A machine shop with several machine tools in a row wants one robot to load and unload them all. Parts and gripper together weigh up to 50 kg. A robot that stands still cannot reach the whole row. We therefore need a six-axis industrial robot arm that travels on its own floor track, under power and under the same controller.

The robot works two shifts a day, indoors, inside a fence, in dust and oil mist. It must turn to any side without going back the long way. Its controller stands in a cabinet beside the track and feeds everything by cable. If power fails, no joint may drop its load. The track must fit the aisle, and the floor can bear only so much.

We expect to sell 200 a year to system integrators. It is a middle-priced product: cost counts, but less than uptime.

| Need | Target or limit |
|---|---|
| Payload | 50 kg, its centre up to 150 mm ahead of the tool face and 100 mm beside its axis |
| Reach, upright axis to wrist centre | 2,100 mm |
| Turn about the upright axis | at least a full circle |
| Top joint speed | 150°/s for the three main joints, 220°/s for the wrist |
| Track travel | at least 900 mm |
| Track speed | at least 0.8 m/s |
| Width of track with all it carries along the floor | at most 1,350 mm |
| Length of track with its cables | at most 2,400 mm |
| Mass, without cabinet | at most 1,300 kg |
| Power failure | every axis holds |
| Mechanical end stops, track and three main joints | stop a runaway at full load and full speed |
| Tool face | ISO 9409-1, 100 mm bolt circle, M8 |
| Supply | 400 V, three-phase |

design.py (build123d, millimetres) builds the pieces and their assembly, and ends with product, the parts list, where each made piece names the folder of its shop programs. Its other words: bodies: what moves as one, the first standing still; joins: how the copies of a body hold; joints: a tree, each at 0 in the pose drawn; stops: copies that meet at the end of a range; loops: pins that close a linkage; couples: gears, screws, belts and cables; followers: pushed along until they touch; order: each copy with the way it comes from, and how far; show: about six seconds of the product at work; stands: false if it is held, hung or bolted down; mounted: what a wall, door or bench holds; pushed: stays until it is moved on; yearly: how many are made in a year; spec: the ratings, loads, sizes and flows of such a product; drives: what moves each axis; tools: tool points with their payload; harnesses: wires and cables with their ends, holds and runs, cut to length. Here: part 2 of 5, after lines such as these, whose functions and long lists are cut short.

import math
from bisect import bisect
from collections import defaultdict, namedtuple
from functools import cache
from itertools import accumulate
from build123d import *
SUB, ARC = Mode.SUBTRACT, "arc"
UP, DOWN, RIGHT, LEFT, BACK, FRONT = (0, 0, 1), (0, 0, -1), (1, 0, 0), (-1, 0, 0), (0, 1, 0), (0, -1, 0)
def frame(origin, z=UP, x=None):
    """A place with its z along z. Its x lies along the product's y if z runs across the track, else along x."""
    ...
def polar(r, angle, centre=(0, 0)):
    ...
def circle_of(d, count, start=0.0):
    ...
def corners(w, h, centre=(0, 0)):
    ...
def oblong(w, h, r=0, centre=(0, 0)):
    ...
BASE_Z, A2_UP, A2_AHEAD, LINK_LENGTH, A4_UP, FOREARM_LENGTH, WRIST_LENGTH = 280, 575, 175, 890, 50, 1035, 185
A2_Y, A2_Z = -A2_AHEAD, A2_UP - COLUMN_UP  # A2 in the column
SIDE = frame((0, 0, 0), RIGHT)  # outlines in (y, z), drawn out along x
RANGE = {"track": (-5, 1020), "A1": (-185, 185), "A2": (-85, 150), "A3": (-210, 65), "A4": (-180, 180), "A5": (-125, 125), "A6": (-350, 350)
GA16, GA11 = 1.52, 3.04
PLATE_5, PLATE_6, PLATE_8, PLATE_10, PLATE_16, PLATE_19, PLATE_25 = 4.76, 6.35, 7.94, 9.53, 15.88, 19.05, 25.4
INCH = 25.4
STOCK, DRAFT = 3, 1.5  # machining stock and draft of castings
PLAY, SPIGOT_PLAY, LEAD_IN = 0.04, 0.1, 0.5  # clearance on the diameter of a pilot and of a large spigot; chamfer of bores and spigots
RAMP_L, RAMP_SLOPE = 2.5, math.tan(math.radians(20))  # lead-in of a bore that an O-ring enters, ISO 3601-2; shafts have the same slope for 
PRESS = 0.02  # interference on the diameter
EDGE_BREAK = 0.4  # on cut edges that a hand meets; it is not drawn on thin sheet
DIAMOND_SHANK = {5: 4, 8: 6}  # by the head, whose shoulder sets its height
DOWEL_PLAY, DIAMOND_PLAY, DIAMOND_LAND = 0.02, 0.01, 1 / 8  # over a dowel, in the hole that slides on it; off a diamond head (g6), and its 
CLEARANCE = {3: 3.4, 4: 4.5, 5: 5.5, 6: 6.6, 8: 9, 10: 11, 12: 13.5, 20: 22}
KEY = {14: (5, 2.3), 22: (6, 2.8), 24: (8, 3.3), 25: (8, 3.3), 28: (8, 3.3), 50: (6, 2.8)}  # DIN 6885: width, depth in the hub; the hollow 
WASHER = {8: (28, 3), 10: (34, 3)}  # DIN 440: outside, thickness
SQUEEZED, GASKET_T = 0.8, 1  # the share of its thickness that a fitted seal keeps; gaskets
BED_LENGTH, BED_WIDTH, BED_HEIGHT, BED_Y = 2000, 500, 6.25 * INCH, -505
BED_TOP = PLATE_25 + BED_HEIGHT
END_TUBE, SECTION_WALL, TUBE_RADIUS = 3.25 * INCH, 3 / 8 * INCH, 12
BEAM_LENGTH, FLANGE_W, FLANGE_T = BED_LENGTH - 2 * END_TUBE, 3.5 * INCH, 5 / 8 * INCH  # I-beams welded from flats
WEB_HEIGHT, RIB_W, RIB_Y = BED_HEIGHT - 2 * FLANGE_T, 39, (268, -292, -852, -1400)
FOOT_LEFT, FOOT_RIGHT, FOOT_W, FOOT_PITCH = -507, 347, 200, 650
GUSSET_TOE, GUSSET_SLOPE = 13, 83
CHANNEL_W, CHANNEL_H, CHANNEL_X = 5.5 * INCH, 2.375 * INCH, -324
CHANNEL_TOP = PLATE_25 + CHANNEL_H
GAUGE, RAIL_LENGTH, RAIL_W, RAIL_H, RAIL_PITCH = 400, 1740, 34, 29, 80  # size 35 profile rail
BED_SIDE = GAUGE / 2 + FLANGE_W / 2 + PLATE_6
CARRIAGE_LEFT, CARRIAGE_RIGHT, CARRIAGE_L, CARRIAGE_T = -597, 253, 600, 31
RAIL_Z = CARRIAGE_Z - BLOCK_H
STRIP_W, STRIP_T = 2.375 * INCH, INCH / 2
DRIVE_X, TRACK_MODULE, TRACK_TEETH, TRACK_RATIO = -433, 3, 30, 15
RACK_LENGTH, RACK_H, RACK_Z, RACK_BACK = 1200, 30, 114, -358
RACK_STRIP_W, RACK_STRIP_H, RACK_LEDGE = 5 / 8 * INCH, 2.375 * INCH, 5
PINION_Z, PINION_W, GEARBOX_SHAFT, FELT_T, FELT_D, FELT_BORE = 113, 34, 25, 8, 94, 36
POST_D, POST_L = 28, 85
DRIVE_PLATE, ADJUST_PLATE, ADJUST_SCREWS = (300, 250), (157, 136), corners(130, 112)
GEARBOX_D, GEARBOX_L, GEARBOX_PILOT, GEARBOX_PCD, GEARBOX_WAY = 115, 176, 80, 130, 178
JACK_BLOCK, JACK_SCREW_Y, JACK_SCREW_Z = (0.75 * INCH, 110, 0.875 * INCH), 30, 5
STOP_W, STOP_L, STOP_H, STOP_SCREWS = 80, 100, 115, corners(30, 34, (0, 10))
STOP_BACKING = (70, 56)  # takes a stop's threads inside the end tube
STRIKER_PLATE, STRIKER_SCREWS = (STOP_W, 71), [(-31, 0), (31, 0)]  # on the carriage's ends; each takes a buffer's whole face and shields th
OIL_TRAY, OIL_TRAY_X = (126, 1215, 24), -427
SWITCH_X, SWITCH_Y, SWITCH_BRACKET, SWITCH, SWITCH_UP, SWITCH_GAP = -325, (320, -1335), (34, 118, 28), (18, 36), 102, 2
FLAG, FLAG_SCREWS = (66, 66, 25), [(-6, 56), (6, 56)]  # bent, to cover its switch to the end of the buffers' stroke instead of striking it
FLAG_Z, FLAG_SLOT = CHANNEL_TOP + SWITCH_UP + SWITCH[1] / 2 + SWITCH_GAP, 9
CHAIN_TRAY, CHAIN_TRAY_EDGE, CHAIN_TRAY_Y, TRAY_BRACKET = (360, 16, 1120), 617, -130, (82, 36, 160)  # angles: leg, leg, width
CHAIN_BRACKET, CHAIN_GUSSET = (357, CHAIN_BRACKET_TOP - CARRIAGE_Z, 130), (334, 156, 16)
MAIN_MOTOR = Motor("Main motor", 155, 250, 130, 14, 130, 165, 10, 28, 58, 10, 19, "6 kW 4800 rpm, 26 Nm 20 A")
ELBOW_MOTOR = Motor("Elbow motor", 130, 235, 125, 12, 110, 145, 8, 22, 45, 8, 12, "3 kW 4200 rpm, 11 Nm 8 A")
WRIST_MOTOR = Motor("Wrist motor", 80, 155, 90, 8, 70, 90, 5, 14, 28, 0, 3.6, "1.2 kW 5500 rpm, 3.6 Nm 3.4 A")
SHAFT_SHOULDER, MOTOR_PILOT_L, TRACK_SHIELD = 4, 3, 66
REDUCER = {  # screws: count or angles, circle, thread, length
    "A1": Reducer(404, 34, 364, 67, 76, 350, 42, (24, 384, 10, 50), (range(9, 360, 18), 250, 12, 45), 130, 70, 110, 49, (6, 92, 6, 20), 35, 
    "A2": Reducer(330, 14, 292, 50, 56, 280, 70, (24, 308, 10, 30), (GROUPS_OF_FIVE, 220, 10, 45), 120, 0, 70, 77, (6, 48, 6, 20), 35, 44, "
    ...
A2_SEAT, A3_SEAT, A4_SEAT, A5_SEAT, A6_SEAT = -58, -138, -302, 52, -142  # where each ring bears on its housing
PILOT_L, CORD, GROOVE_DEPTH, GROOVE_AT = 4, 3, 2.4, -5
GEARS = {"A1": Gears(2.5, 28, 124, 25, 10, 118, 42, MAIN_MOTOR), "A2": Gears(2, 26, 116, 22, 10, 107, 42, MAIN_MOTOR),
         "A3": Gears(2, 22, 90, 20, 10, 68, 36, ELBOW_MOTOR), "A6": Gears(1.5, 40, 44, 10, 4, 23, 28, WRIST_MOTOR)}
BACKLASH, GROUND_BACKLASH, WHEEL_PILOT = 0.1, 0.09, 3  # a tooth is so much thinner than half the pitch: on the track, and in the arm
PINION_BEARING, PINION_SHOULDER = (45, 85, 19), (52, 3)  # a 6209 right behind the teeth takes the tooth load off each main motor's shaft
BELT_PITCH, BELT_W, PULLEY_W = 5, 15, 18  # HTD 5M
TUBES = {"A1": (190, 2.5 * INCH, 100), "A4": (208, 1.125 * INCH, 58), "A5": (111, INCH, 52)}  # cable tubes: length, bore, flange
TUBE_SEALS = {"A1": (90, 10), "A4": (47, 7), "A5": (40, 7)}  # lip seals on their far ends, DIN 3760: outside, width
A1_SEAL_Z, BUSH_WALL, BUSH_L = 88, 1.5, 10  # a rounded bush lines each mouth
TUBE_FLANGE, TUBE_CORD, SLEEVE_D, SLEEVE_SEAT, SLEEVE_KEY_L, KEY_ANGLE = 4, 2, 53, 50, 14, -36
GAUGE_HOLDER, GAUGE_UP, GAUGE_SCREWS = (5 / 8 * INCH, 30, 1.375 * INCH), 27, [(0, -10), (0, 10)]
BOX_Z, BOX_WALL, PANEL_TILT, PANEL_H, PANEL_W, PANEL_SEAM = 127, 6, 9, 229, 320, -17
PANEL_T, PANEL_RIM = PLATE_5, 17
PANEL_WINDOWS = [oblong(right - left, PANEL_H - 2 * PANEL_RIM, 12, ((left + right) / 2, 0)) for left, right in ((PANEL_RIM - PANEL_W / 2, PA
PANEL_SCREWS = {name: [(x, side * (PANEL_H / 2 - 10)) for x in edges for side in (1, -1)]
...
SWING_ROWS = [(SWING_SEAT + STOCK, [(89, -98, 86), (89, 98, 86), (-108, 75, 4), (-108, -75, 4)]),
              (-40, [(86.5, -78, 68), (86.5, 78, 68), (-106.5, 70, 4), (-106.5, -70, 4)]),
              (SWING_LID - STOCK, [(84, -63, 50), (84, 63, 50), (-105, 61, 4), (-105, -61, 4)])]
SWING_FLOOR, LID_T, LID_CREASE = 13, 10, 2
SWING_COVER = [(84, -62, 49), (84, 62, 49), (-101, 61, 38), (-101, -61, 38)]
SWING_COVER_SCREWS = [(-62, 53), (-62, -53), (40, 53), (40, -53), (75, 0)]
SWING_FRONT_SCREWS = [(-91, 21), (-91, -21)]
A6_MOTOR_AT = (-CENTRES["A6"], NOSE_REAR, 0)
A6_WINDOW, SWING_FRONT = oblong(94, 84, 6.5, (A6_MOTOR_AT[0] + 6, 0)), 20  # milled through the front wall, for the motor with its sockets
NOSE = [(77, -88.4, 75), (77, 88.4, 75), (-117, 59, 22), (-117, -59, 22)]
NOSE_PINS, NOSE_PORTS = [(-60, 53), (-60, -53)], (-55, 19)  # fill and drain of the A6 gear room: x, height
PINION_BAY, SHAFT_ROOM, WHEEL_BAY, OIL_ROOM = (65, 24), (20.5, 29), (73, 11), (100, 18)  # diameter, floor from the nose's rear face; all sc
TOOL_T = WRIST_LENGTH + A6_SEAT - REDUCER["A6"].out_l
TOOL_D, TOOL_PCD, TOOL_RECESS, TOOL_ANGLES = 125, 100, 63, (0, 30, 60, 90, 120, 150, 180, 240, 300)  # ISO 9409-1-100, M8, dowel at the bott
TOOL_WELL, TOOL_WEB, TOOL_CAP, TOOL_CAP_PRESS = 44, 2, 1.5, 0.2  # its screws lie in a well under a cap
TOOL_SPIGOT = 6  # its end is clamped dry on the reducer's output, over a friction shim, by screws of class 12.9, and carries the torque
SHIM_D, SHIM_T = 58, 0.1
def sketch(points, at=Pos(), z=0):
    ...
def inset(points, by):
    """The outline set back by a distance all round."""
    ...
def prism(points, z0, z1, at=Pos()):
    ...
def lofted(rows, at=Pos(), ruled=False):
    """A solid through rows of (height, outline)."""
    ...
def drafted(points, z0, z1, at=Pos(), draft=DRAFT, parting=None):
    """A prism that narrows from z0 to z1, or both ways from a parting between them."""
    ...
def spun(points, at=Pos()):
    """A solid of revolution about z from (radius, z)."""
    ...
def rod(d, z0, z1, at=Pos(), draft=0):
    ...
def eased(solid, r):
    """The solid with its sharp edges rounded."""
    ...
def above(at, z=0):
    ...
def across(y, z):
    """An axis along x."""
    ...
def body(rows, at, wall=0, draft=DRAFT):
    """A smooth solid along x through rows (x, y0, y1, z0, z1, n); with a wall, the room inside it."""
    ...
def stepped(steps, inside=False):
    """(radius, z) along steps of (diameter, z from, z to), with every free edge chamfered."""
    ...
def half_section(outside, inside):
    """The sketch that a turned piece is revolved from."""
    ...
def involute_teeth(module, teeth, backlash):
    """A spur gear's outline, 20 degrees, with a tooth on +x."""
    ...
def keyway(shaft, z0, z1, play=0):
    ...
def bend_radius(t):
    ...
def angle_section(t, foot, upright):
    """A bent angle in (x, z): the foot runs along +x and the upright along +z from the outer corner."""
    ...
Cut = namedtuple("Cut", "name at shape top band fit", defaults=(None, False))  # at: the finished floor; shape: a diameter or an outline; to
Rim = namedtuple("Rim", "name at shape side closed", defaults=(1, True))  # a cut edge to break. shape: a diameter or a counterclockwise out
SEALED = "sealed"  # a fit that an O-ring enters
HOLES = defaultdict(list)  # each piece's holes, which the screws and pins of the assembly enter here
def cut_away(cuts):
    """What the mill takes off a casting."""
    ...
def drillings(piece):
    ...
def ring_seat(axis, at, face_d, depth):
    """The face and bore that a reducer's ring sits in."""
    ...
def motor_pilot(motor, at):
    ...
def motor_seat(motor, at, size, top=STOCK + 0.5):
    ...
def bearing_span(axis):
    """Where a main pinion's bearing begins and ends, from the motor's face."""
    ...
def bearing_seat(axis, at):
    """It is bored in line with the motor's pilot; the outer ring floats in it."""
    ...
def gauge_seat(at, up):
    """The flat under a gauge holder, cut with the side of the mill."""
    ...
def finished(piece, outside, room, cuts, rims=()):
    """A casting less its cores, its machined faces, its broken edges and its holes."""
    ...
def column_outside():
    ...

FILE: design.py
@cache
def column_room():
    motor_x, motor_y, motor_z = A2_MOTOR_AT
    a1, a2 = (REDUCER[axis].spigot_d / 2 for axis in ("A1", "A2"))
    core, boss = PINION_BEARING[1] / 2 - STOCK, PINION_BEARING[1] + 22
    a1_boss, a2_boss = A1_MOTOR_AT[2] - bearing_span("A1")[1] + 1, motor_x - bearing_span("A2")[1] + 1
    with BuildPart() as gears:
        add(spun([(0, -70), (a2 - STOCK, -70), (a2 - STOCK, -46), (a2 + 2, -43), (a2 + 2, -30), (BARREL_ROOM, -22, 8), (BARREL_ROOM - 4, 55, 60), (BARREL_ROOM - 16, 125), (0, 125)], across(A2_Y, A2_Z) * Rot(0, 0, 180)))
        add([above(BARREL_END, -22), rod(boss, a2_boss, motor_x, across(motor_y, motor_z))], mode=SUB)
    with BuildPart() as cables:
        add(prism([(-50, 108), (-50, 156), (-182, 150, 10), (-152, 108, 10)], -42, 116, SIDE))
        add([prism(CABLE_ROOM, -46, 100, SIDE), prism(SLOPE_ROOM, -36, 86, SIDE)])
        add(prism([(76, 128, 8), (74, 250, 10), (57, 286, 10), (-17, 286, 14), (-19, 220), (-70, 160, 10), (-70, 128, 8)], 60, 190, SIDE))
        add(above(BOX_PAD, -14), mode=SUB)
        add(prism([(82, 124, 10), (58, 224, 10), (-12, 224, 10), (-66, 158, 10), (-66, 124, 10)], -135, 0, SIDE))
        add(prism(oblong(76, 60, 14, (40, 0)), -30, 10, BOX_PAD))
        top, bottom, face = HARNESS_Z + 17, HARNESS_Z - 17, HARNESS_CLAMP[2] / 2
        add(eased(prism([(-24, bottom, 6), (38, bottom, 14), (38, 96), (135, 96), (135, top), (-24, top, 6)], face, face + 20, SIDE), 2), mode=SUB)  # rib of the harness clamp
    with BuildPart() as p:
        revolve(sketch([(0, -10), (a1 - STOCK, -10), (a1 - STOCK, 12), (a1 + 3, 16), (a1 + 3, 64, 8), (163, 77), (125, 86), (39, A1_SEAL_Z), (39, 112), (0, 112)], Plane.XZ.location), Axis.Z)
        add(rod(boss, a1_boss, 100, Pos(0, A1_MOTOR_AT[1])), mode=SUB)
        add(spun([(0, 41), (43, 41, 3), (43, a1_boss), (core, a1_boss), (core, 175), (0, 175)], Pos(0, A1_MOTOR_AT[1])))
        add(cables.part)
        add(gears.part)
        add(spun([(0, 0), (43, 0, 10), (43, a2_boss), (core, a2_boss), (core, motor_x + 10), (0, motor_x + 10)], across(motor_y, motor_z)))
    return p.part


COLUMN_CUTS = {
    "underside": [*ring_seat("A1", frame((0, 0, 0), DOWN), 420, 16), Cut("seal seat", frame((0, 0, A1_SEAL_Z + TUBE_SEALS["A1"][1]), DOWN), *TUBE_SEALS["A1"], 8, True)],
    "A2 side": ring_seat("A2", frame((A2_SEAT, A2_Y, A2_Z), LEFT), 339, 16),
    "A2 motor": [*motor_seat(MAIN_MOTOR, frame(A2_MOTOR_AT, RIGHT), 164), bearing_seat("A2", frame(A2_MOTOR_AT, RIGHT))],
    "A1 motor": [*motor_seat(MAIN_MOTOR, Pos(A1_MOTOR_AT), 168, 5.5), bearing_seat("A1", Pos(A1_MOTOR_AT))],
    "side pad": [Cut("plate seat", SIDE_PAD, [(-122, -75, 10), (104, -75, 10), (104, 78, 10), (-82, 78, 10)], STOCK + 0.5)],
    "box pad": [Cut("box seat", BOX_PAD, oblong(206, 200, 10, (5, 20)), STOCK + 0.5)],
}


def make_column():
    return finished("Column", column_outside(), column_room(), COLUMN_CUTS)


ALONG_LINK = frame((0, 0, 0), BACK, UP)


def struck_face(stop):
    """The middle of the face that a buffer meets, about its axis; z points at the buffer."""
    side = 1 if (stop.axis == "A3") == (stop.touch > 0) else -1
    return Rot(stop.angle, 0, 0) * frame((LINK_LUGS[stop.axis][0] - BUFFER_D / 2, stop.radius, -side * stop.back), (0, 0, side))


def buffer_seat(stop):
    """The flank of the lug is slanted so that the buffer meets its face squarely."""
    axis = Rot(-stop.touch, 0, 0) if stop.axis == "A2" else Pos(0, 0, LINK_LENGTH) * Rot(stop.touch, 0, 0)
    return axis * struck_face(stop) * Pos(0, 0, BUFFERS[stop.buffer][0]) * Rot(180, 0, 0)


def buffer_lug(axis, stock):
    x, z = LINK_LUGS[axis]
    low, high = z - LUG_H / 2, z + LUG_H / 2
    with BuildPart() as p:
        add(drafted([(x, low, 24), (x, high, 24), (x - 92, high), (x - 92, low)], -50, 50, Plane.XZ.location, 1, 0))
        for stop in ARM_STOPS:
            if stop.axis == axis:
                add(prism(corners(BUFFER_D + 6, 200), stock, 80, buffer_seat(stop)), mode=SUB)
                add(above(buffer_seat(stop), 8), mode=SUB)  # it is thicker at its root
    return p.part


def flank_cut(name, face, way, floor, top):
    """A face along x, cut with the side of a mill that comes from the given way."""
    return Cut(name, frame((floor, face.position.Y, face.position.Z), way, Plane(face).z_dir), oblong(22, 84, 10, (11, 0)), abs(top - floor) + 0.5)


@cache
def link_arm_outside():
    with BuildPart() as p:
        add(body([(*r, LINK_FULL) for r in LINK_ROWS], ALONG_LINK, draft=4))
        add(body([(*r, 6) for r in LINK_RIB], ALONG_LINK, draft=3))
        for bead in LINK_BEADS:
            add(lofted([(z, [(x, y - 1.5), (x + 7, y - 6), (x + 7, y + 6), (x, y + 1.5)]) for z, x, y in bead], ruled=True))
        for x, z, d in zip(LINK_SEATS, (0, LINK_LENGTH), (274, 196)):
            add(rod(d, x - 14, x + 10, across(0, z)))
            add(rod(d + 80, x + STOCK, x + 40, across(0, z)), mode=SUB)
        add([buffer_lug("A2", 0), buffer_lug("A3", STOCK)])
        for y, z, turn in LINK_BOSSES:  # for a dress pack
            add(drafted([(-15, -15, 14), (15, -15, 14), (21, 21, 5), (-15, 15, 14)], LINK_BOSS_X, LINK_BOSS_X + 34, across(y, z) * Rot(0, 0, turn), -4))
        add(drafted(oblong(28, 44, 6, (-144, -34)), -100, -158, Plane.XZ.location))  # pads that the fixture holds it by
        add(drafted(oblong(26, 26, 10, (-131, 0)), 120, 149, Plane.XZ.location))
        add(drafted(oblong(28, 30, 10, (-214, LINK_LENGTH)), -109, 109, Plane.XZ.location, 1, 0))
    return p.part


@cache
def link_arm_room():
    with BuildPart() as p:
        add(body([(*r, LINK_FULL) for r in LINK_ROWS if 60 <= r[0] <= 840], ALONG_LINK, LINK_WALL, 4))
        add(prism(oblong(800, 400), *LINK_HOLLOW), mode=Mode.INTERSECT)
        for x, z, floor, d in zip(LINK_SEATS, (0, LINK_LENGTH), LINK_FLOORS, LINK_POCKETS):
            r = d / 2 + POCKET_WALL
            add(spun([(0, x + 30), (r + 44, x + 30), (r + 44, x - 8), (r + 14, x - floor), (r, x - floor, 6), (r, -335), (0, -335)], across(0, z) * Rot(0, 0, 90 if z else -90)), mode=SUB)
        add(lofted([(z, oblong(40, SPINE_W, 3, (x - 20, y))) for z, x, y in LINK_SPINE], ruled=True), mode=SUB)
        for seat in CLAMP_SEATS:
            add(prism(oblong(112, 62, 20), -16, 20, seat), mode=SUB)
            add(prism(oblong(62, 32, 6), -30, 30, seat))
            add(rod(20, STOCK - CRADLE_FOOT, -150, seat, -4), mode=SUB)  # post of the cradle
        for x, z, floor, d in zip(LINK_SEATS, (0, LINK_LENGTH), LINK_FLOORS, LINK_POCKETS):
            add(spun([(0, x - floor - 2), (d / 2, x - floor - 2, 2), (d / 2 + 3, -335), (0, -335)], across(0, z) * Rot(0, 0, 90 if z else -90)))
        add(prism(oblong(90, 76, 30, (-232, -10)), 100, 180))  # ways for the conduit
        add(prism(oblong(56, 64, 24, (-262, 2)), 760, 820))
    return p.part


LINK_ARM_CUTS = {
    "joint faces": [cut for axis, x, z, d in zip(("A2", "A3"), LINK_SEATS, (0, LINK_LENGTH), (304, 244)) for cut in (
        Cut(f"{axis} face", frame((x, 0, z), RIGHT), d, STOCK + 0.5), Cut(f"{axis} pilot", frame((x - PILOT_L - 1, 0, z), RIGHT), REDUCER[axis].pilot, PILOT_L + 1, None, True))],
    "lug": [flank_cut("buffer seat", buffer_seat(stop), RIGHT, LINK_LUGS["A3"][0] - BUFFER_D - 2, LINK_LUGS["A3"][0]) for stop in ARM_STOPS if stop.axis == "A3"],
    "plate seats": [Cut("clamp plate seat", seat, oblong(CLAMP_PLATE[0] + 4, CLAMP_PLATE[1] + 4, 22), 22) for seat in CLAMP_SEATS],
}


def make_link_arm():
    return finished("Link arm", link_arm_outside(), link_arm_room(), LINK_ARM_CUTS)


def cover_side(wall=0):
    return prism(oblong(600, 500, 0, (97 - wall, 0)), STOCK - wall * 2.5, 300, SEAM)


@cache
def elbow_housing_outside():
    with BuildPart() as p:
        add(lofted(ELBOW_ROWS, SIDE))
        add(drafted(ELBOW_ROWS[0][1], 0, 45, SIDE, 1))
        add(body(NECK_ROWS, SIDE, draft=0))
        add(cover_side(), mode=SUB)
        add(drafted([(-36, -22, 7), (34, -22, 7), (34, 34, 7)], 0, 30, frame((-58, -147, -66), (-0.35, -0.55, -0.76), (0.9, 0, -0.9 * 0.35 / 0.76)), -25), mode=SUB)  # recess under the neck
        for y, right in LOAD_PADS:  # for supplementary loads
            add(drafted([(y + 18, 134), (y + 18, LOAD_PAD_TOP + 1, 4), (y - 18, LOAD_PAD_TOP + 1, 4), (y - 18, 134)], -70, right, SIDE, 1, 0))
            add(drafted(oblong(34, 36, 0, (y, 122)), 0, -69, SIDE, 1))
        add(drafted(oblong(ELBOW_PLATE[0] + 12, ELBOW_PLATE[1] + 14, 22, ELBOW_PLATE_AT), -50, ELBOW_BOSS_X - STOCK, SIDE))  # cable entry
        ribs = [[tuple((struck_face(stop._replace(radius=r)) * Pos(0, 0, z)).position)[1:] for r, z in corners(STRIKER_SPAN[1] - STRIKER_SPAN[0], STRIKER_T + 2, (sum(STRIKER_SPAN) / 2, 1 - STRIKER_T / 2))]
                for stop in ARM_STOPS if stop.axis == "A3"]
        for rib in ribs:  # the A3 stops, which a solid sector backs
            add(drafted([(*spot, 2) for spot in rib], STRIKER_X, -70, SIDE, -DRAFT))
        add(drafted([polar(r, angle) for r, angle in corners(50, 46, (150, 163))], ELBOW_BOSS_X + 4, -72, SIDE, -DRAFT))
        add(drafted(oblong(26, 48, 12, (-198, 2)), -60, -106, SIDE, 3))  # pad that the fixture holds it by
        add(rod(258, A3_SEAT - STOCK, -200, SIDE, -DRAFT), mode=SUB)
        add(prism(FILLER_RECESS, 0, FILLER_RECESS_H, ELBOW_FILLER), mode=SUB)
    return p.part


@cache
def elbow_housing_room():
    r = REDUCER["A3"].spigot_d / 2
    motor_x, motor_y, _ = A3_MOTOR_AT
    with BuildPart() as p:
        add(lofted([(x, inset(points, ELBOW_WALL + 2 * (x < -50))) for x, points in [(40, ELBOW_ROWS[0][1]), *ELBOW_ROWS[:3]]], SIDE, True))
        add(above(SEAM, -16), mode=SUB)
        add(prism(oblong(600, 400), -130, -96, SIDE), mode=SUB)
        add(spun([(0, -120), (r + 10, -120), (r + 10, ELBOW_FLOOR + STOCK, 8), (0, ELBOW_FLOOR + STOCK)], SIDE), mode=SUB)  # A3 gear case
        add(prism(oblong(170, 136, 14, (motor_y + 17, 0)), -120, motor_x + STOCK, SIDE), mode=SUB)
        add(eased(prism(inset(FILLER_RECESS, -ELBOW_WALL), -ELBOW_WALL - STOCK, FILLER_RECESS_H, ELBOW_FILLER), 3), mode=SUB)  # wall between the filler's recess and the motors
        add(prism(inset(ELBOW_ROWS[0][1], 16), -22, 12, SEAM))
        add(rod(REDUCER["A4"].spigot_d - 14, 208, -NECK_Y + 12, frame((0, 0, A4_UP), FRONT)))
        add(prism([(-66, -10, 40), (30, -10, 10), (30, 110, 10), (-66, 110, 40)], 150, 214, Plane.XZ.location))
        add(prism(oblong(56, 50, 18, (-176, 74)), ELBOW_BOSS_X - 12, -55, SIDE))
        add(spun([(0, A3_SEAT - 12), (r - STOCK, A3_SEAT - 12), (r - STOCK, A3_SEAT + 12), (r + 2, A3_SEAT + 15), (r + 2, -71, 5), (0, -71)], SIDE * Rot(0, 0, 180)))
        add(spun([(0, -103), (28, -103, 3), (28, motor_x + 12), (0, motor_x + 12)], across(motor_y, 0)))
    return p.part


NECK = frame((0, NECK_Y, A4_UP), FRONT)
NECK_PILOT = REDUCER["A4"].spigot_d - 8
ELBOW_HOUSING_CUTS = {
    "A3 side": [*ring_seat("A3", frame((A3_SEAT, 0, 0), LEFT), 256, 16), gauge_seat(A3_GAUGE, LEFT),
                Cut("entry face", frame((ELBOW_BOSS_X, *ELBOW_PLATE_AT), LEFT), oblong(ELBOW_PLATE[0] + 16, ELBOW_PLATE[1] + 4, 14, (-6, 0)), ELBOW_BOSS_X - STRIKER_X + 0.5),
                *(flank_cut("stop face", struck_face(stop), LEFT, A3_SEAT - 1, STRIKER_X) for stop in ARM_STOPS if stop.axis == "A3")],
    "motor side": [*motor_seat(ELBOW_MOTOR, frame(A3_MOTOR_AT, RIGHT), 138), Cut("bracket seat", frame((ELBOW_FLOOR, -62, A4_MOTOR_AT[2]), RIGHT), oblong(112, 136, 10), STOCK + 0.5)],
    "seam": [Cut("cover face", SEAM, inset(ELBOW_ROWS[0][1], -2), STOCK + 0.5, 20)],
    "neck": [Cut("A4 housing face", NECK, NECK_D + 8, STOCK + 0.5, 40), Cut("A4 housing pilot", NECK * Pos(0, 0, -6), NECK_PILOT, 6, STOCK + 2, True)],
}
SEAM_EDGE = [(-40, -129.5), *((y / math.cos(math.radians(SEAM_TILT)), z, r) for y, z, r in ELBOW_ROWS[0][1][:2]), (-80, 141.2)]  # round the rear, as far as the neck
ELBOW_HOUSING_RIMS = {"neck": Rim("A4 housing face", NECK, NECK_D), "seam": Rim("cover face", SEAM, SEAM_EDGE, closed=False)}


def make_elbow_housing():
    return finished("Elbow housing", elbow_housing_outside(), elbow_housing_room(), ELBOW_HOUSING_CUTS, ELBOW_HOUSING_RIMS.values())


def creased(points):
    """An outline of the elbow cover, with the crease in its back."""
    rise, height = COVER_CREASE
    return [points[0], (points[0][0] + rise, height, 40), *points[1:]]


@cache
def elbow_cover_outside():
    with BuildPart() as p:
        add(drafted(inset(ELBOW_ROWS[0][1], 0.5), -STOCK, COVER_RIM, draft=3))
        add(lofted([(z, creased(points)) for z, points in COVER_ROWS]))
    return p.part


@cache
def elbow_cover_room():
    drop = (COVER_RIM + 8, 0, 1, 3, 4, COVER_WALL)
    with BuildPart() as p:
        add(lofted([(z - down, inset(creased(points), COVER_WALL + 3 * (z < COVER_RIM))) for (z, points), down in zip(COVER_ROWS, drop)]))
        add([spun([(0, -20), (10, -20), (12, 92, 10), (0, 92)], Pos(*spot)) for spot in COVER_SCREWS], mode=SUB)
    return p.part


def underside(points):
    """An outline as the mill sees it with the piece turned over."""
    return [(p[0], -p[1], *p[2:]) for p in points]


OVER = frame((0, 0, 0), DOWN)
ELBOW_COVER_CUTS = {"rim": [Cut("gasket land", OVER, underside(inset(ELBOW_ROWS[0][1], -4)), STOCK + 0.5, 26)]}


def make_elbow_cover():
    return finished("Elbow cover", elbow_cover_outside(), elbow_cover_room(), ELBOW_COVER_CUTS)


@cache
def forearm_outside():
    end = TUBE_LENGTH + STOCK
    with BuildPart() as p:
        revolve(sketch([(0, -STOCK), (81, -STOCK), (81, 11), (80, 12), (76, 300, 300), (85, end - 26, 30), (86, end - 20), (86, end), (0, end)], Plane.XZ.location), Axis.Z)
        add(drafted(oblong(24, 30, 9, (0, 18)), -74, -89, Plane.XZ.location, 14))  # A4 mastering pad
    return p.part


@cache
def forearm_room():
    r, mouth = REDUCER["A4"].pilot / 2 - STOCK, TUBE_MOUTH / 2 - STOCK
    return spun([(0, -12), (r, -12), (r, TUBE_FLOOR + 2), (72, TUBE_FLOOR + 2, 6), (69, 275, 30), (mouth, 302, 20), (mouth, TUBE_LENGTH + 12), (0, TUBE_LENGTH + 12)])


FOREARM_SEAT = Cut("screw seat", Pos(0, 0, TUBE_FLOOR), 108, 4)
FOREARM_ENDS = [FOREARM_SEAT, Cut("A4 face", OVER, 170, STOCK + 1), Cut("A4 pilot", OVER * Pos(0, 0, -TUBE_FLOOR - 3), REDUCER["A4"].pilot, TUBE_FLOOR + 3, None, True),
                Cut("wrist face", Pos(0, 0, TUBE_LENGTH), 180, STOCK + 1), Cut("wrist pilot", Pos(0, 0, TUBE_LENGTH - 6), TUBE_MOUTH, 6, None, True)]
FOREARM_CUTS = {f"pocket at {a}": [Cut("screw pocket", Rot(0, 0, a) * frame((TUBE_POCKET[2], 0, TUBE_LENGTH - TUBE_FLANGE_T - TUBE_POCKET[1] / 2), RIGHT, UP), [(*spot, r) for spot, r in zip(corners(*TUBE_POCKET[1::-1]), (10, 10, 27, 27))], 24)]
                for a in POCKET_ANGLES}


def make_forearm():
    return finished("Forearm", forearm_outside(), forearm_room(), {"ends": FOREARM_ENDS, **FOREARM_CUTS})


ALONG_WRIST = frame((0, 0, 0), UP, FRONT)


def swing_way(wall=0):
    """What the swing housing and its nose sweep."""
    hub = spun([(0, A5_SEAT - STOCK + wall), (97 + wall, A5_SEAT - STOCK + wall), (104 + wall, -30, 60), (160 + wall * 1.4, -92), (0, -92)], SIDE * Rot(0, 0, 180))
    r, tools = 83 + wall, [hub]
    for side in (1, -1):
        end = side * (180 - RANGE["A5"][1])
        at = frame((0, 0, 0), (0, *polar(1, end)), (0, *polar(1, end + 90)))
        for x, corner, start in ((r - 2, r - 3, 97 - wall), (A5_SEAT - STOCK + wall, 3, 0)):
            tools.append(prism([(-side * r, -130), (side * 40, -130), (side * 40, x), (-side * r, x, corner)], start, 280 if start else 110 + wall, at))
    return tools


@cache
def wrist_body_outside():
    with BuildPart() as p:
        add(body(WRIST_ROWS, ALONG_WRIST, draft=0))
        add(lofted([(0, inset(BELT_CASE, 14)), (A5_SEAT - 6, BELT_CASE), (BELT_FACE + STOCK, BELT_CASE)], SIDE, True))
        for tool in swing_way():
            add(tool, mode=SUB)
        for shape in (DIMPLE, underside(DIMPLE)):
            add(drafted(shape, -69, -95, SIDE, -20), mode=SUB)
    return p.part

@cache
def wrist_body_room():
    with BuildPart() as p:
        add(body([(-266, *WRIST_ROWS[1][1:]), *WRIST_ROWS[2:4], (-108, *WRIST_ROWS[4][1:])], ALONG_WRIST, WRIST_WALL, 0))
        for tool in swing_way(WRIST_WALL):
            add(tool, mode=SUB)
        for shape in (DIMPLE, underside(DIMPLE)):
            add(drafted(inset(shape, -4), -63, -95, SIDE, -20), mode=SUB)
        add(prism(oblong(98, 86, 8, (A5_MOTOR_AT[1] - 4, 0)), 30, BELT_FACE + 12, SIDE))
        add(prism(oblong(40, 30, 12, (135, 0)), 30, BELT_FACE + 12, SIDE))  # way of the A6 leads
        add(rod(REDUCER["A5"].spigot_d - 2 * STOCK, A5_SEAT - 12, BELT_FACE + 12, SIDE))
    return p.part


WRIST_END = frame((0, WRIST_REAR, 0), BACK)
WRIST_BODY_CUTS = {
    "belt side": [Cut("cover face", frame((BELT_FACE, 0, 0), RIGHT), inset(BELT_CASE, -3), STOCK + 0.5, 95)],
    "A5 side": ring_seat("A5", frame((A5_SEAT, 0, 0), LEFT), 191, BELT_FACE - A5_SEAT - 14),
    "rear": [Cut("spigot end", WRIST_END * Pos(0, 0, PILOT_L), 178, STOCK + 0.5), Cut("forearm face", WRIST_END, 178, PILOT_L + 0.5, (178 - TUBE_MOUTH + SPIGOT_PLAY) / 2)],
}
WRIST_BODY_RIMS = {"belt side": Rim("cover face", WRIST_BODY_CUTS["belt side"][0].at, BELT_CASE), "rear": Rim("forearm face", WRIST_END, 2 * WRIST_ROWS[0][2])}


def make_wrist_body():
    return finished("Wrist body", wrist_body_outside(), wrist_body_room(), WRIST_BODY_CUTS, WRIST_BODY_RIMS.values())


@cache
def belt_cover_outside():
    with BuildPart() as p:
        add(lofted([(z, inset(BELT_CASE, back)) for z, back in BELT_COVER_ROWS], ruled=True))
        add([rod(15, 0, BELT_COVER_BOSS, Pos(*spot), 2) for spot in BELT_COVER_SCREWS])
    return p.part


@cache
def belt_cover_room():
    with BuildPart() as p:
        add(lofted([(z - drop, inset(BELT_CASE, back + COVER_WALL)) for (z, back), drop in zip(BELT_COVER_ROWS, (1, 1, 2, 3, 4))], ruled=True))
        add([rod(14, -2 * STOCK, BELT_COVER_BOSS, Pos(*spot)) for spot in BELT_COVER_SCREWS], mode=SUB)
    return p.part


BELT_COVER_CUTS = {"rim": [Cut("gasket land", OVER, underside(inset(BELT_CASE, -4)), STOCK + 0.5, 26)]}


def make_belt_cover():
    return finished("Belt cover", belt_cover_outside(), belt_cover_room(), BELT_COVER_CUTS)


@cache
def swing_housing_outside():
    return lofted(SWING_ROWS, SIDE)


@cache
def swing_housing_room():
    floor, front = SWING_SEAT - SWING_FLOOR - 2, NOSE_REAR + SWING_FRONT
    room = lambda half, rear, r: [(rear, -half, r), (rear, half, r), (front, min(half, 66), 8), (front, -min(half, 66), 8)]
    with BuildPart() as p:
        add(lofted([(floor, room(82, 79, 72)), (-40, room(63, 79, 58)), (-82, room(57, 77, 48)), (-94, room(46, 67, 36)), (SWING_LID - 12, room(46, 67, 36))], SIDE, True))
        add(rod(103, floor, SWING_LID - 12, SIDE))  # way of the A5 screws
        add(prism(inset(A6_WINDOW, STOCK), 70, 120, Plane.XZ.location))
    return p.part


SWING_HOUSING_CUTS = {
    "A5 side": [Cut("A5 face", frame((SWING_SEAT, -10, 0), RIGHT), oblong(220, 196, 10), 2 * STOCK + 0.5),
                Cut("A5 pilot", frame((SWING_SEAT - SWING_FLOOR - 3, 0, 0), RIGHT), REDUCER["A5"].pilot, SWING_FLOOR + 3, None, True)],
    "cover side": [Cut("cover face", frame((SWING_LID, -10, 0), LEFT), oblong(198, 134, 10), STOCK + 0.5, 45)],
    "front": [Cut("nose face", frame((-40, NOSE_REAR, 0), FRONT), oblong(148, 160, 10), 2 * STOCK + 0.5),
              Cut("motor window", frame((0, NOSE_REAR + SWING_FRONT + STOCK, 0), FRONT), A6_WINDOW, SWING_FRONT + STOCK, STOCK + 2)],
}


def make_swing_housing():
    return finished("Swing housing", swing_housing_outside(), swing_housing_room(), SWING_HOUSING_CUTS)


@cache
def swing_cover_outside():
    with BuildPart() as p:
        add(lofted([(-STOCK, SWING_COVER), (6, inset(SWING_COVER, 0.5)), (LID_T + 4, inset(SWING_COVER, 5.5))], ruled=True))
        add(prism([(-64, -2 * STOCK), (64, -2 * STOCK), (64, LID_T - 1), (0, LID_T + LID_CREASE), (-64, LID_T - 1)], -110, 110, SIDE), mode=Mode.INTERSECT)
    return p.part


SWING_COVER_CUTS = {"rim": [Cut("gasket land", OVER, underside(inset(SWING_COVER, -4)), STOCK + 0.5)]}


def make_swing_cover():
    return finished("Swing cover", swing_cover_outside(), None, SWING_COVER_CUTS)


NOSE_L = NOSE_REAR - A6_SEAT


@cache
def nose_outside():
    with BuildPart() as p:
        add(drafted(NOSE, -STOCK, NOSE_L + STOCK, draft=1.2))
        add(rod(OIL_ROOM[0] - 2 * STOCK, NOSE_L + STOCK + 1, OIL_ROOM[1] + STOCK, draft=3), mode=SUB)
    return p.part


NOSE_MOTOR = frame((A6_MOTOR_AT[0], 0, 0), DOWN)
NOSE_CUTS = {
    "rear": [Cut("rear face", frame((-20, 0, 0), DOWN), oblong(206, 162, 10), STOCK + 0.5), motor_pilot(WRIST_MOTOR, NOSE_MOTOR),
             Cut("pinion bay", NOSE_MOTOR * Pos(0, 0, -PINION_BAY[1]), PINION_BAY[0], PINION_BAY[1] - MOTOR_PILOT_L),
             Cut("room for the shaft's end", NOSE_MOTOR * Pos(0, 0, -SHAFT_ROOM[1]), SHAFT_ROOM[0], SHAFT_ROOM[1] - PINION_BAY[1])],
    "front": [Cut("A6 ring face", Pos(-20, 0, NOSE_L), oblong(206, 162, 10), STOCK + 0.5), Cut("oil room", Pos(0, 0, OIL_ROOM[1]), OIL_ROOM[0], NOSE_L - OIL_ROOM[1] + 0.5),
              Cut("wheel bay", Pos(0, 0, WHEEL_BAY[1]), WHEEL_BAY[0], OIL_ROOM[1] - WHEEL_BAY[1]),
              Cut("A6 spigot bore", Pos(0, 0, NOSE_L - 10.5), REDUCER["A6"].spigot_d, 10.5, 6, SEALED)],
}


def nose_ports():
    """The seats of its two plugs, sunk in the sloping sides."""
    (x0, y0, _), (x1, y1, _), (x, z) = *NOSE[1:3], NOSE_PORTS
    slope = (y0 - y1) / (x0 - x1)
    return [frame((x, side * (y1 + slope * (x - x1) - 3), z), (-slope, side, 0), UP) for side in (1, -1)]


def make_nose():
    return finished("Nose", nose_outside(), None, NOSE_CUTS)


def box_outside(height):
    """Half of the resolver box, its rim on z = 0 and its floor above."""
    with BuildPart() as p:
        add(drafted(oblong(*RDC_BOX, 9), -STOCK, height, draft=1.2))
        fillet(p.faces().sort_by(Axis.Z)[-1].edges(), 2)
        if height > RDC_BAND:  # a raised band runs round the deep half
            add(drafted(inset(oblong(*RDC_BOX, 9), -1), -STOCK, RDC_BAND, draft=1.2))
    return p.part


def box_room(depth, posts=()):
    with BuildPart() as p:
        add(drafted(inset(oblong(*RDC_BOX, 11), RDC_WALL), -STOCK - 1, depth))
        fillet(p.faces().sort_by(Axis.Z)[-1].edges(), 3)
        add([rod(11, -2 * STOCK, depth + 1, Pos(*spot), -1.2) for spot in RDC_LID_SCREWS], mode=SUB)
        for x, y in posts:
            add(rod(9, depth + 1, RDC_H - BOARD_AT[2], Pos(x + BOARD_AT[0], y), 3), mode=SUB)
    return p.part


RESOLVER_BOX_CUTS = {"rim": [Cut("gasket land", OVER, oblong(RDC_BOX[0] + 8, RDC_BOX[1] + 8, 10), STOCK + 0.5, 19)]}


def make_resolver_box():
    return finished("Resolver box", box_outside(RDC_H), box_room(RDC_H - RDC_FLOOR, BOARD_SCREWS), RESOLVER_BOX_CUTS)


def make_resolver_lid():
    return finished("Resolver lid", box_outside(RDC_LID), box_room(RDC_LID - RDC_WALL), RESOLVER_BOX_CUTS)


# ================================================================ turned pieces: steps of (diameter, z from, z to), outside and inside
def turned(piece, outside, inside, *slots):
    with BuildPart() as p:
        revolve(half_section(stepped(outside), stepped(inside, True)), Axis.Z)
        if tools := [*slots, *drillings(piece)]:
            add(tools, mode=SUB)
    return p.part


def toothed(blank, module, teeth, z0, z1, backlash=BACKLASH):
    with BuildPart() as p:
        add(blank)
        extrude(sketch(involute_teeth(module, teeth, backlash), z=z0 - 1), z1 - z0 + 2, dir=UP, mode=Mode.INTERSECT)
    return p.part


def pinion_steps(axis):
    """z = 0 is the motor's face."""
    g = GEARS[axis]
    m, teeth_from = g.motor, g.reach - g.width - 1
    bore = [(m.shaft, SHAFT_SHOULDER, m.shaft_l + 1), (WASHER[m.end_screw][0] + 2, m.shaft_l + 1, g.reach)] if m.end_screw else [(m.shaft, SHAFT_SHOULDER, g.reach)]
    hub = [(g.hub, SHAFT_SHOULDER, teeth_from)]
    if m is MAIN_MOTOR:
        start, end = bearing_span(axis)
        hub = [(g.hub, SHAFT_SHOULDER, start), (PINION_BEARING[0] + PRESS, start, end), (PINION_SHOULDER[0], end, teeth_from)]
    return [*hub, (g.module * (g.pinion + 2), teeth_from, g.reach)], bore


def make_pinion(axis):
    g = GEARS[axis]
    blank = turned(f"{axis} pinion", *pinion_steps(axis), keyway(g.motor.shaft, 0, g.motor.shaft_l + 2))
    return toothed(blank, g.module, g.pinion, 0, g.reach, GROUND_BACKLASH)


def wheel_steps(axis):
    g, r = GEARS[axis], REDUCER[axis]
    web_top = WHEEL_PILOT + g.web
    return [(g.module * (g.wheel + 2), 0, g.width)], [(r.input_d, 0, WHEEL_PILOT), (r.tube + 4 if r.tube else r.input_screws[1] - 3 * r.input_screws[2], WHEEL_PILOT, web_top), (g.module * (g.wheel - 12), web_top, g.width)]


def make_wheel(axis):
    g = GEARS[axis]
    return toothed(turned(f"{axis} wheel", *wheel_steps(axis)), g.module, g.wheel, 0, g.width, GROUND_BACKLASH)


def cable_tube_section(axis, stock=0):
    """Outside and inside; the far end is tapered for the seal's lip."""
    length, bore, flange = TUBES[axis]
    d = REDUCER[axis].tube - PLAY
    drop = round(0.02 * d + 0.7, 1)
    outside = stepped([(flange, -TUBE_FLANGE, 0), (d + 2 * stock, 0, length)])[:-2]
    return [*outside, (d / 2 + stock, length - (drop + stock) / RAMP_SLOPE), (d / 2 - drop, length)], stepped([(bore, -TUBE_FLANGE, length)], True)


def make_cable_tube(axis):
    with BuildPart() as p:
        revolve(half_section(*cable_tube_section(axis)), Axis.Z)
        add(drillings(f"{axis} cable tube"), mode=SUB)
    return p.part


A4_PULLEY_Y = A4_MOTOR_AT[1] - PLATE_5 - 3 - PULLEY_W
SLEEVE_L = A4_PULLEY_Y - A4_SEAT - REDUCER["A4"].input_l + WHEEL_PILOT
STEPS = {
    "A4 sleeve": ([(82, 0, 9), (SLEEVE_D, 9, SLEEVE_L), (SLEEVE_SEAT - PLAY, SLEEVE_L, SLEEVE_L + PULLEY_W)], [(REDUCER["A4"].input_d, 0, WHEEL_PILOT), (1.5 * INCH, WHEEL_PILOT, SLEEVE_L + PULLEY_W)]),
    "Tool flange": ([(REDUCER["A6"].pilot - PLAY, SHIM_T - TOOL_SPIGOT, 0), (REDUCER["A6"].body_d, 0, 8), (TOOL_D, 8, TOOL_T)], []),
    "Post": ([(POST_D, 0, POST_L)], []),
    "Track pinion": ([(TRACK_MODULE * (TRACK_TEETH + 2), 0, PINION_W)], [(GEARBOX_SHAFT, 0, PINION_W)]),
    "End washer": ([(68, 0, 3), (FELT_BORE, 3, 3 + FELT_T)], [(CLEARANCE[10], 0, 3 + FELT_T)]),
}
TOOL_RECESSES = [(TOOL_WELL, TOOL_WEB, TOOL_T - 6), (TOOL_RECESS, TOOL_T - 6, TOOL_T)]
SLEEVE_KEY = oblong(SLEEVE_KEY_L, KEY[SLEEVE_SEAT][0], 2.9)
KEY_SEAT = Cut("key seat", Rot(0, 0, KEY_ANGLE) * frame((SLEEVE_SEAT / 2 - 3.5, 0, SLEEVE_L + PULLEY_W / 2), RIGHT, UP), SLEEVE_KEY, 4)
A4_HOUSING = ([(NECK_PILOT / 2 - LEAD_IN, -5), ((NECK_PILOT - SPIGOT_PLAY) / 2, -4.5), ((NECK_PILOT - SPIGOT_PLAY) / 2, 0), (NECK_D / 2 - 1.5, 0), (NECK_D / 2, 1.5), (96, A4_HOUSING_L - 4), (92, A4_HOUSING_L)],
              [*stepped([(132, -5, 10), (REDUCER["A4"].spigot_d, 10, A4_HOUSING_L)], True)[:-2],
               (REDUCER["A4"].spigot_d / 2, A4_HOUSING_L - RAMP_L), (REDUCER["A4"].spigot_d / 2 + RAMP_L * RAMP_SLOPE, A4_HOUSING_L)])


def make_a4_housing():
    with BuildPart() as p:
        revolve(half_section(*A4_HOUSING), Axis.Z)
        add(drillings("A4 housing"), mode=SUB)
    return p.part


def make_a4_sleeve():
    return turned("A4 sleeve", *STEPS["A4 sleeve"], *cut_away([KEY_SEAT]))


def tool_recess():
    """The blind bore of the tool flange, from the axis to its mouth."""
    bore = stepped(TOOL_RECESSES, True)
    return [(0, TOOL_WEB), (TOOL_WELL / 2, TOOL_WEB), *bore[2:]]


def make_tool_flange():
    return turned("Tool flange", *STEPS["Tool flange"], spun([*tool_recess(), (0, TOOL_T)]))


def make_post():
    return turned("Post", *STEPS["Post"])


def make_track_pinion():
    return toothed(turned("Track pinion", *STEPS["Track pinion"], keyway(GEARBOX_SHAFT, -1, PINION_W + 1)), TRACK_MODULE, TRACK_TEETH, 0, PINION_W)


def make_end_washer():
    return turned("End washer", *STEPS["End washer"])


# ================================================================ sawn sections, along z
def make_beam_flange():
    with BuildPart() as p:
        Box(FLANGE_W, FLANGE_T, BEAM_LENGTH)
    return p.part


def make_top_flange():
    with BuildPart() as p:
        Box(FLANGE_W, FLANGE_T, BEAM_LENGTH)
        add(drillings("Top flange"), mode=SUB)
    return p.part


def make_end_tube():
    with BuildPart() as p:
        with BuildSketch():
            RectangleRounded(END_TUBE, BED_HEIGHT, TUBE_RADIUS)
            RectangleRounded(END_TUBE - 2 * SECTION_WALL, BED_HEIGHT - 2 * SECTION_WALL, TUBE_RADIUS - SECTION_WALL, mode=SUB)
        extrude(amount=BED_WIDTH / 2, both=True)
        add(drillings("End tube"), mode=SUB)
    return p.part


def make_rack_channel():
    with BuildPart() as p:
        with BuildSketch():
            Rectangle(CHANNEL_W, CHANNEL_H, align=(Align.CENTER, Align.MIN))
            with Locations((0, SECTION_WALL)):
                Rectangle(CHANNEL_W - 2 * SECTION_WALL, CHANNEL_H, align=(Align.CENTER, Align.MIN), mode=SUB)
        extrude(amount=BEAM_LENGTH / 2, both=True)
        add(drillings("Rack channel"), mode=SUB)
    return p.part


# flat bars along x, lying on z = 0; the rebate leaves a shoulder
RAIL_SEAT = Cut("rail seat", Pos(0, 0, RAIL_Z - BED_TOP), oblong(RAIL_LENGTH + 24, 50, 0, (0, 25 - RAIL_W / 2)), BED_TOP + STRIP_T - RAIL_Z)
RACK_SEAT = Cut("rack seat", Pos(0, 0, RACK_STRIP_W - RACK_LEDGE), oblong(RACK_LENGTH + 24, 34, 0, (0, RACK_Z - CHANNEL_TOP - RACK_STRIP_H / 2 + 17)), RACK_LEDGE)


def flat_bar(piece, length, width, thickness, *cuts):
    with BuildPart() as p:
        Box(length, width, thickness, align=(Align.CENTER, Align.CENTER, Align.MIN))
        add([*cut_away(cuts), *drillings(piece)], mode=SUB)
    return p.part


def make_rail_strip():
    return flat_bar("Rail strip", RAIL_LENGTH, STRIP_W, STRIP_T, RAIL_SEAT)


def make_rack_strip():
    return flat_bar("Rack strip", RACK_LENGTH, RACK_STRIP_H, RACK_STRIP_W, RACK_SEAT)


def make_jack_block():
    return flat_bar("Jack block", *JACK_BLOCK)


def make_gauge_holder():
    return flat_bar("Gauge holder", *GAUGE_HOLDER)


# ================================================================ the A1 trailing stop, milled from bar; it is drawn where it lies on the base
def stop_bracket_blank():
    (y, z), (length, depth, height) = TRAIL_SEAT, TRAIL_BRACKET
    return prism(corners(length, depth, (0, y + depth / 2)), z, z + height)


def stop_bracket_cuts():
    (y, z), (length, depth, height), (wall, wall_h) = TRAIL_SEAT, TRAIL_BRACKET, TRAIL_WALL
    gap = length - 2 * TRAIL_CHEEK
    def half(way):
        middle = z + height / 2
        bevels = [Cut("corner bevel", frame((side * length / 2, y, middle), way, (side, -1, 0)), oblong(22, 40, 10, (3.5, 0)), height / 2) for side in (1, -1)]  # they clear the recess's round corners
        return [Cut("room between the cheeks", frame((0, y + wall + 43, middle), way), oblong(gap, 86, 10), height / 2), *bevels]
    return {"underside": half(DOWN), "top": [*half(UP), Cut("way of the A1 ring", Pos(0, y + 16, z + wall_h), oblong(gap, 54, 10), height - wall_h)]}


def make_stop_bracket():
    return finished("Stop bracket", stop_bracket_blank(), None, stop_bracket_cuts())


TRAIL_FRONT, TRAIL_FOOT = TRAIL_SEAT[0] + TRAIL_WALL[0] + 0.5, TRAIL_AT[1] - TRAIL_RING[1] / 2  # its flat front runs along the bracket's wall, which keeps it upright


def trailing_stop_blank():
    depth, height = TRAIL_BAR
    return prism(corners(TRAIL_L, depth, (0, TRAIL_FRONT + depth / 2)), TRAIL_FOOT, TRAIL_FOOT + height)


def trailing_stop_cuts():
    front, rear, height, slope = TRAIL_DOG
    root = Pos(0, front, TRAIL_FOOT + TRAIL_BAR[1] - height)
    hub = lambda side: [Cut("ring seat", frame((side * TRAIL_WEB / 2, *TRAIL_AT), (side, 0, 0)), TRAIL_HUB + 2 * TRAIL_FACE, (TRAIL_L - TRAIL_WEB) / 2, TRAIL_FACE)]
    flanks = [Cut("flank of the dog", root * Pos(side * TRAIL_WEB / 2, 0) * Rot(0, 0, side * slope), oblong(36, 92, 10, (side * 18, 24)), height) for side in (1, -1)]
    ends = [Cut("end of the dog", root, oblong(46, 30, 10, (0, y)), height) for y in (-15, rear - front + 15)]
    return {"dog": [*ends, *flanks], "right hub": hub(1), "left hub": hub(-1)}


def make_trailing_stop():
    return finished("Trailing stop", trailing_stop_blank(), None, trailing_stop_cuts())


def make_stop_pin():
    with BuildPart() as p:
        Cylinder((TRAIL_PIN - SPIGOT_PLAY) / 2, TRAIL_BRACKET[0])
    return p.part


def make_stop_ring():
    bore, outside, length = TRAIL_RING
    with BuildPart() as p:
        Cylinder(outside / 2, length)
        Hole(bore / 2)
    return p.part


# ================================================================ cut plates: outline, thickness, windows
def circle(d, x=0, y=0):
    return [(x + d / 2, y), (x, y + d / 2, ARC), (x - d / 2, y), (x, y - d / 2, ARC)]


def slot(length, width, x, y, upright=False):
    a, r = (length - width) / 2, width / 2
    points = [(a, -r, 0), (a + r, 0, ARC), (a, r, 0), (-a, r, 0), (-a - r, 0, ARC), (-a, -r, 0)]
    return [(x - v, y + u, mark) if upright else (x + u, y + v, mark) for u, v, mark in points]


def gusset(length):
    return [(0, 0), (length, 0), (length, GUSSET_TOE), (length - GUSSET_SLOPE, CHANNEL_H), (0, CHANNEL_H)]


def side_plates():
    """The side plate and its corner, parted on a slant through the outlet."""
    (u, v), (low_rear, low_front, *rest) = SIDE_GLAND, SIDE_PLATE
    r, gap = OUTLET / math.sqrt(2) + 0.2, 0.3
    def seam(side):
        notch = [(u - r, v), (u, v + r)] if side > 0 else [(u, v - r), (u + r, v)]
        shift = lambda x, y: (x - side * gap, y + side * gap)
        return [(u + low_rear[1] - v - 2 * side * gap, low_rear[1]), shift(u - r / 2, v - r / 2), *notch, shift(u + r / 2, v + r / 2), shift(*SIDE_SEAM_END)]
    return [low_rear, *seam(1), (39, 44.5, ARC), *rest[2:]], [low_front, rest[0], *seam(-1)[::-1]]


STOP_RISE, STOP_RUN = STOP_H - PLATE_19, STOP_L - PLATE_19
PLATES = {
    "Foot": (corners(FOOT_RIGHT - FOOT_LEFT, FOOT_W), PLATE_25, []),
    "Beam web": (corners(BEAM_LENGTH, WEB_HEIGHT), PLATE_10, []),
    "Beam rib": (corners(RIB_W, WEB_HEIGHT), PLATE_10, []),
    "Side cheek": (corners(FOOT_W, BED_HEIGHT), PLATE_6, []),
    "Tube cap": (oblong(END_TUBE - 2, BED_HEIGHT - 2, TUBE_RADIUS - 1), GA11, []),
    "Left gusset": (gusset(CHANNEL_X - CHANNEL_W / 2 - FOOT_LEFT), PLATE_10, []),
    "Right gusset": (gusset(FOOT_RIGHT - BED_SIDE), PLATE_10, []),
    "Stop backing": (corners(*STOP_BACKING), PLATE_19, []),
    "Stop foot": (corners(STOP_W, STOP_L), PLATE_19, []),
    "Stop face": (corners(STOP_W, STOP_RISE), PLATE_19, []),
    "Stop gusset": ([(0, 0), (STOP_RUN, 0), (STOP_RUN, 10), (6, STOP_RISE), (0, STOP_RISE)], PLATE_8, []),
    "Carriage plate": (oblong(CARRIAGE_RIGHT - CARRIAGE_LEFT, CARRIAGE_L, 2, ((CARRIAGE_RIGHT + CARRIAGE_LEFT) / 2, 0)), CARRIAGE_T, [circle(GEARBOX_WAY, DRIVE_X)]),
    "Striker plate": (oblong(*STRIKER_PLATE, 6), PLATE_10, []),
    "Drive plate": (oblong(*DRIVE_PLATE, 10), PLATE_16, [oblong(116, 116, 10)]),
    "Adjusting plate": (oblong(*ADJUST_PLATE, 8), PLATE_10, [circle(GEARBOX_PILOT + 0.4), *(slot(14, CLEARANCE[8], *spot) for spot in ADJUST_SCREWS)]),
    "Chain gusset": ([(0, -CHAIN_GUSSET[1]), (CHAIN_GUSSET[2], -CHAIN_GUSSET[1]), (CHAIN_GUSSET[0], -CHAIN_GUSSET[2]), (CHAIN_GUSSET[0], 0), (14, 0), (0, -14)], PLATE_6, []),
    "Felt ring": (circle(FELT_D), FELT_T, [circle(FELT_BORE)]),
    "Socket panel": (oblong(PANEL_W / 2 + PANEL_SEAM, PANEL_H, 3, ((PANEL_SEAM - PANEL_W / 2) / 2, 0)), PANEL_T, [oblong(35, 82, 3, POWER_SOCKET), oblong(21, 21, 2, DATA_SOCKET)]),
    "Blank panel": (oblong(PANEL_W / 2 - PANEL_SEAM - 1, PANEL_H, 3, ((PANEL_SEAM + 1 + PANEL_W / 2) / 2, 0)), PANEL_T, []),
    "A1 stop": ([polar(183, -41), polar(204, -41), (*polar(204, -24), ARC), polar(204, -6), (209, -STOP_NOSE / 2), (STOP_REACH, -STOP_NOSE / 2, 6),
                 (STOP_REACH, STOP_NOSE / 2, 6), (209, STOP_NOSE / 2), polar(204, 6), (*polar(204, 24), ARC), polar(204, 41), polar(183, 41), (183, 0, ARC)], PLATE_16, []),
    "Side plate": (side_plates()[0], PLATE_5, []),
    "Side plate corner": (side_plates()[1], PLATE_5, []),
    "Clamp plate": (oblong(*CLAMP_PLATE, 20), PLATE_5, []),
    "Entry plate": (oblong(*ELBOW_PLATE, 12), PLATE_5, []),
    "A5 motor plate": (oblong(*A5_PLATE, 25), PLATE_5, [circle(WRIST_MOTOR.pilot + 0.4), *(slot(9, CLEARANCE[4], *spot) for spot in A5_PLATE_SCREWS)]),
}
GASKETS = {  # outline, windows, screws, their thread
    "Panel gasket": (oblong(PANEL_W, PANEL_H, 10), PANEL_WINDOWS, [*PANEL_SCREWS["Socket panel"], *PANEL_SCREWS["Blank panel"]], 5),
    "Side gasket": (SIDE_PLATE, [[(-78, -50, 10), (62, -50, 10), (62, -16, 10), (10, 48, 10), (-56, 48, 10)]], SIDE_SCREWS, 5),
    "Resolver gasket": (oblong(*RDC_BOX, 9), [inset(oblong(*RDC_BOX, 28), RDC_WALL)], RDC_LID_SCREWS, 4),
    "Entry gasket": (oblong(*ELBOW_PLATE, 12), [oblong(56, 50, 18, (-10, -14))], underside(ELBOW_PLATE_SCREWS), 5),
    "Elbow gasket": (inset(ELBOW_ROWS[0][1], 0.7), [inset(ELBOW_ROWS[0][1], 16)], COVER_SCREWS, 5),
    "Belt gasket": (inset(BELT_CASE, 0.4), [inset(BELT_CASE, 18)], BELT_COVER_SCREWS, 5),
    "Swing gasket": (inset(SWING_COVER, 0.2), [inset(SWING_COVER, 14), *(circle(CLEARANCE[3], *spot) for spot in SWING_FRONT_SCREWS)], SWING_COVER_SCREWS, 4),
}
PLATES |= {name: (shape, GASKET_T, [*(circle(CLEARANCE[m], *spot) for spot in spots), *windows]) for name, (shape, windows, spots, m) in GASKETS.items()}
CHAMFERED_PLATES = ("Carriage plate", "Drive plate")  # round both faces


def make_plate(piece):
    shape, thickness, windows = PLATES[piece]
    with BuildPart() as p:
        with BuildSketch():
            add(sketch(shape))
            for window in windows:
                add(sketch(window), mode=SUB)
        extrude(amount=thickness, dir=UP)
        if piece in CHAMFERED_PLATES:
            chamfer([edge for face in p.faces().filter_by(Plane.XY) for edge in face.outer_wire().edges()], EDGE_BREAK)
        if HOLES[piece]:
            add(drillings(piece), mode=SUB)
    return p.part


# ================================================================ bent sheet: thickness, foot, upright, width
ANGLES = {
    "Switch bracket": (PLATE_5, *SWITCH_BRACKET),
    "Tray bracket": (PLATE_5, *TRAY_BRACKET),
    "Chain tray": (GA11, *CHAIN_TRAY),
    "Chain bracket": (PLATE_8, *CHAIN_BRACKET),
}


def make_angle(piece):
    thickness, foot, upright, width = ANGLES[piece]
    with BuildPart() as p:
        extrude(angle_section(thickness, foot, upright), width / 2, both=True)
        if HOLES[piece]:
            add(drillings(piece), mode=SUB)
    return p.part


def make_switch_flag():
    foot, upright, width = FLAG
    with BuildPart() as p:
        extrude(angle_section(GA11, foot, upright), width / 2, both=True)
        for spot in FLAG_SCREWS:  # the slots set the gap over the switch
            extrude(sketch(slot(FLAG_SLOT, CLEARANCE[4], *spot, True), SIDE), GA11, dir=RIGHT, mode=SUB)
    return p.part

A4_BRACKET_SLOTS = [slot(10, CLEARANCE[6], *spot, True) for spot in A4_BRACKET_SCREWS]
A4_BRACKET_WING = 62  # where the foot widens


def make_a4_motor_bracket():
    foot, upright, narrow, wide = A4_BRACKET
    with BuildPart() as p:
        extrude(angle_section(PLATE_5, foot, upright), narrow / 2, both=True)
        extrude(sketch(corners(foot - A4_BRACKET_WING, wide, ((foot + A4_BRACKET_WING) / 2, 0))), PLATE_5, dir=UP)
        for shape in A4_BRACKET_SLOTS:  # they let the belt be tensioned
            extrude(sketch(shape), PLATE_5, dir=UP, mode=SUB)
        add([rod(WRIST_MOTOR.pilot + 0.4, -1, PLATE_5 + 1, across(0, -ELBOW_FLOOR)), *drillings("A4 motor bracket")], mode=SUB)
    return p.part


def make_oil_tray():
    width, length, height = OIL_TRAY
    bend = GA16 + bend_radius(GA16)
    with BuildPart() as p:
        for span, run, turns in ((width, length, (0, 180)), (length, width, (90, 270))):
            for turn in turns:  # the corner gaps are filled with sealant, which is not drawn
                extrude(angle_section(GA16, span / 2, height).moved(Rot(0, 0, turn) * Pos(-span / 2, 0)), run / 2 - bend - 1, both=True)
        add(drillings("Oil tray"), mode=SUB)
    return p.part


def make_resolver_board():
    with BuildPart() as p:
        with BuildSketch():
            Rectangle(*BOARD)
            with Locations(*BOARD_SCREWS):
                Circle(1.6, mode=SUB)
        extrude(amount=BOARD_T)
    return p.part


# ================================================================ bought parts
def bought(piece, *solids, less=()):
    with BuildPart() as p:
        for solid in solids:
            add(solid)
        if tools := [*less, *drillings(piece)]:
            add(tools, mode=SUB)
    return p.part


def ring(bore, d, z0, z1):
    return spun([(bore / 2, z0), (d / 2, z0), (d / 2, z1), (bore / 2, z1)])


def hexagon(flats, z0, z1):
    return prism(circle_of(flats / math.cos(math.radians(30)), 6), z0, z1)


HEADS = {3: (5.5, 2.5), 4: (7, 3), 5: (8.5, 4), 6: (10, 5), 8: (13, 6), 10: (16, 8), 12: (18, 10), 20: (30, 17)}  # ISO 4762: head, key


def make_screw(m, length):
    head, key = HEADS[m]
    return bought("Screw", spun([(0, -length), (m / 2 - 0.4, -length), (m / 2, 0.4 - length), (m / 2, 0), (head / 2, 0), (head / 2, 0.9 * m), (head / 2 - 0.1 * m, m), (0, m)]), less=[hexagon(key, 0.45 * m, m + 1)])


def make_dowel(d, length):
    return turned("Dowel", [(d, 0, length)], [])


def make_diamond_dowel(d, length):
    """Its shank is pressed in. The head bears only on two lands, at +y and -y, so its hole may lie 0.12 off along x."""
    r, land, shank = (d - DIAMOND_PLAY) / 2, DIAMOND_LAND * d / 2, DIAMOND_SHANK[d] / 2
    edge = math.sqrt(r * r - land * land)
    pin = spun([(0, 0), (shank - LEAD_IN, 0), (shank, LEAD_IN), (shank, length / 2), (r, length / 2), (r, length - 2 * LEAD_IN), (r - LEAD_IN, length), (0, length)])
    relief = [(d / 3, 0), (2 * land - d / 3, -2 * edge), (d, -2 * edge), (d, 2 * edge), (2 * land - d / 3, 2 * edge)]
    return bought("Dowel", pin, less=[prism(relief, length / 2, length + 1, Rot(0, 0, turn)) for turn in (0, 180)])


def make_shaft_washer(m):
    outside, thickness = WASHER[m]
    return bought("Washer", ring(CLEARANCE[m], outside, 0, thickness))


def make_earth_stud():
    return make_screw(6, 20)


def make_earth_screw():
    return make_screw(6, 10)
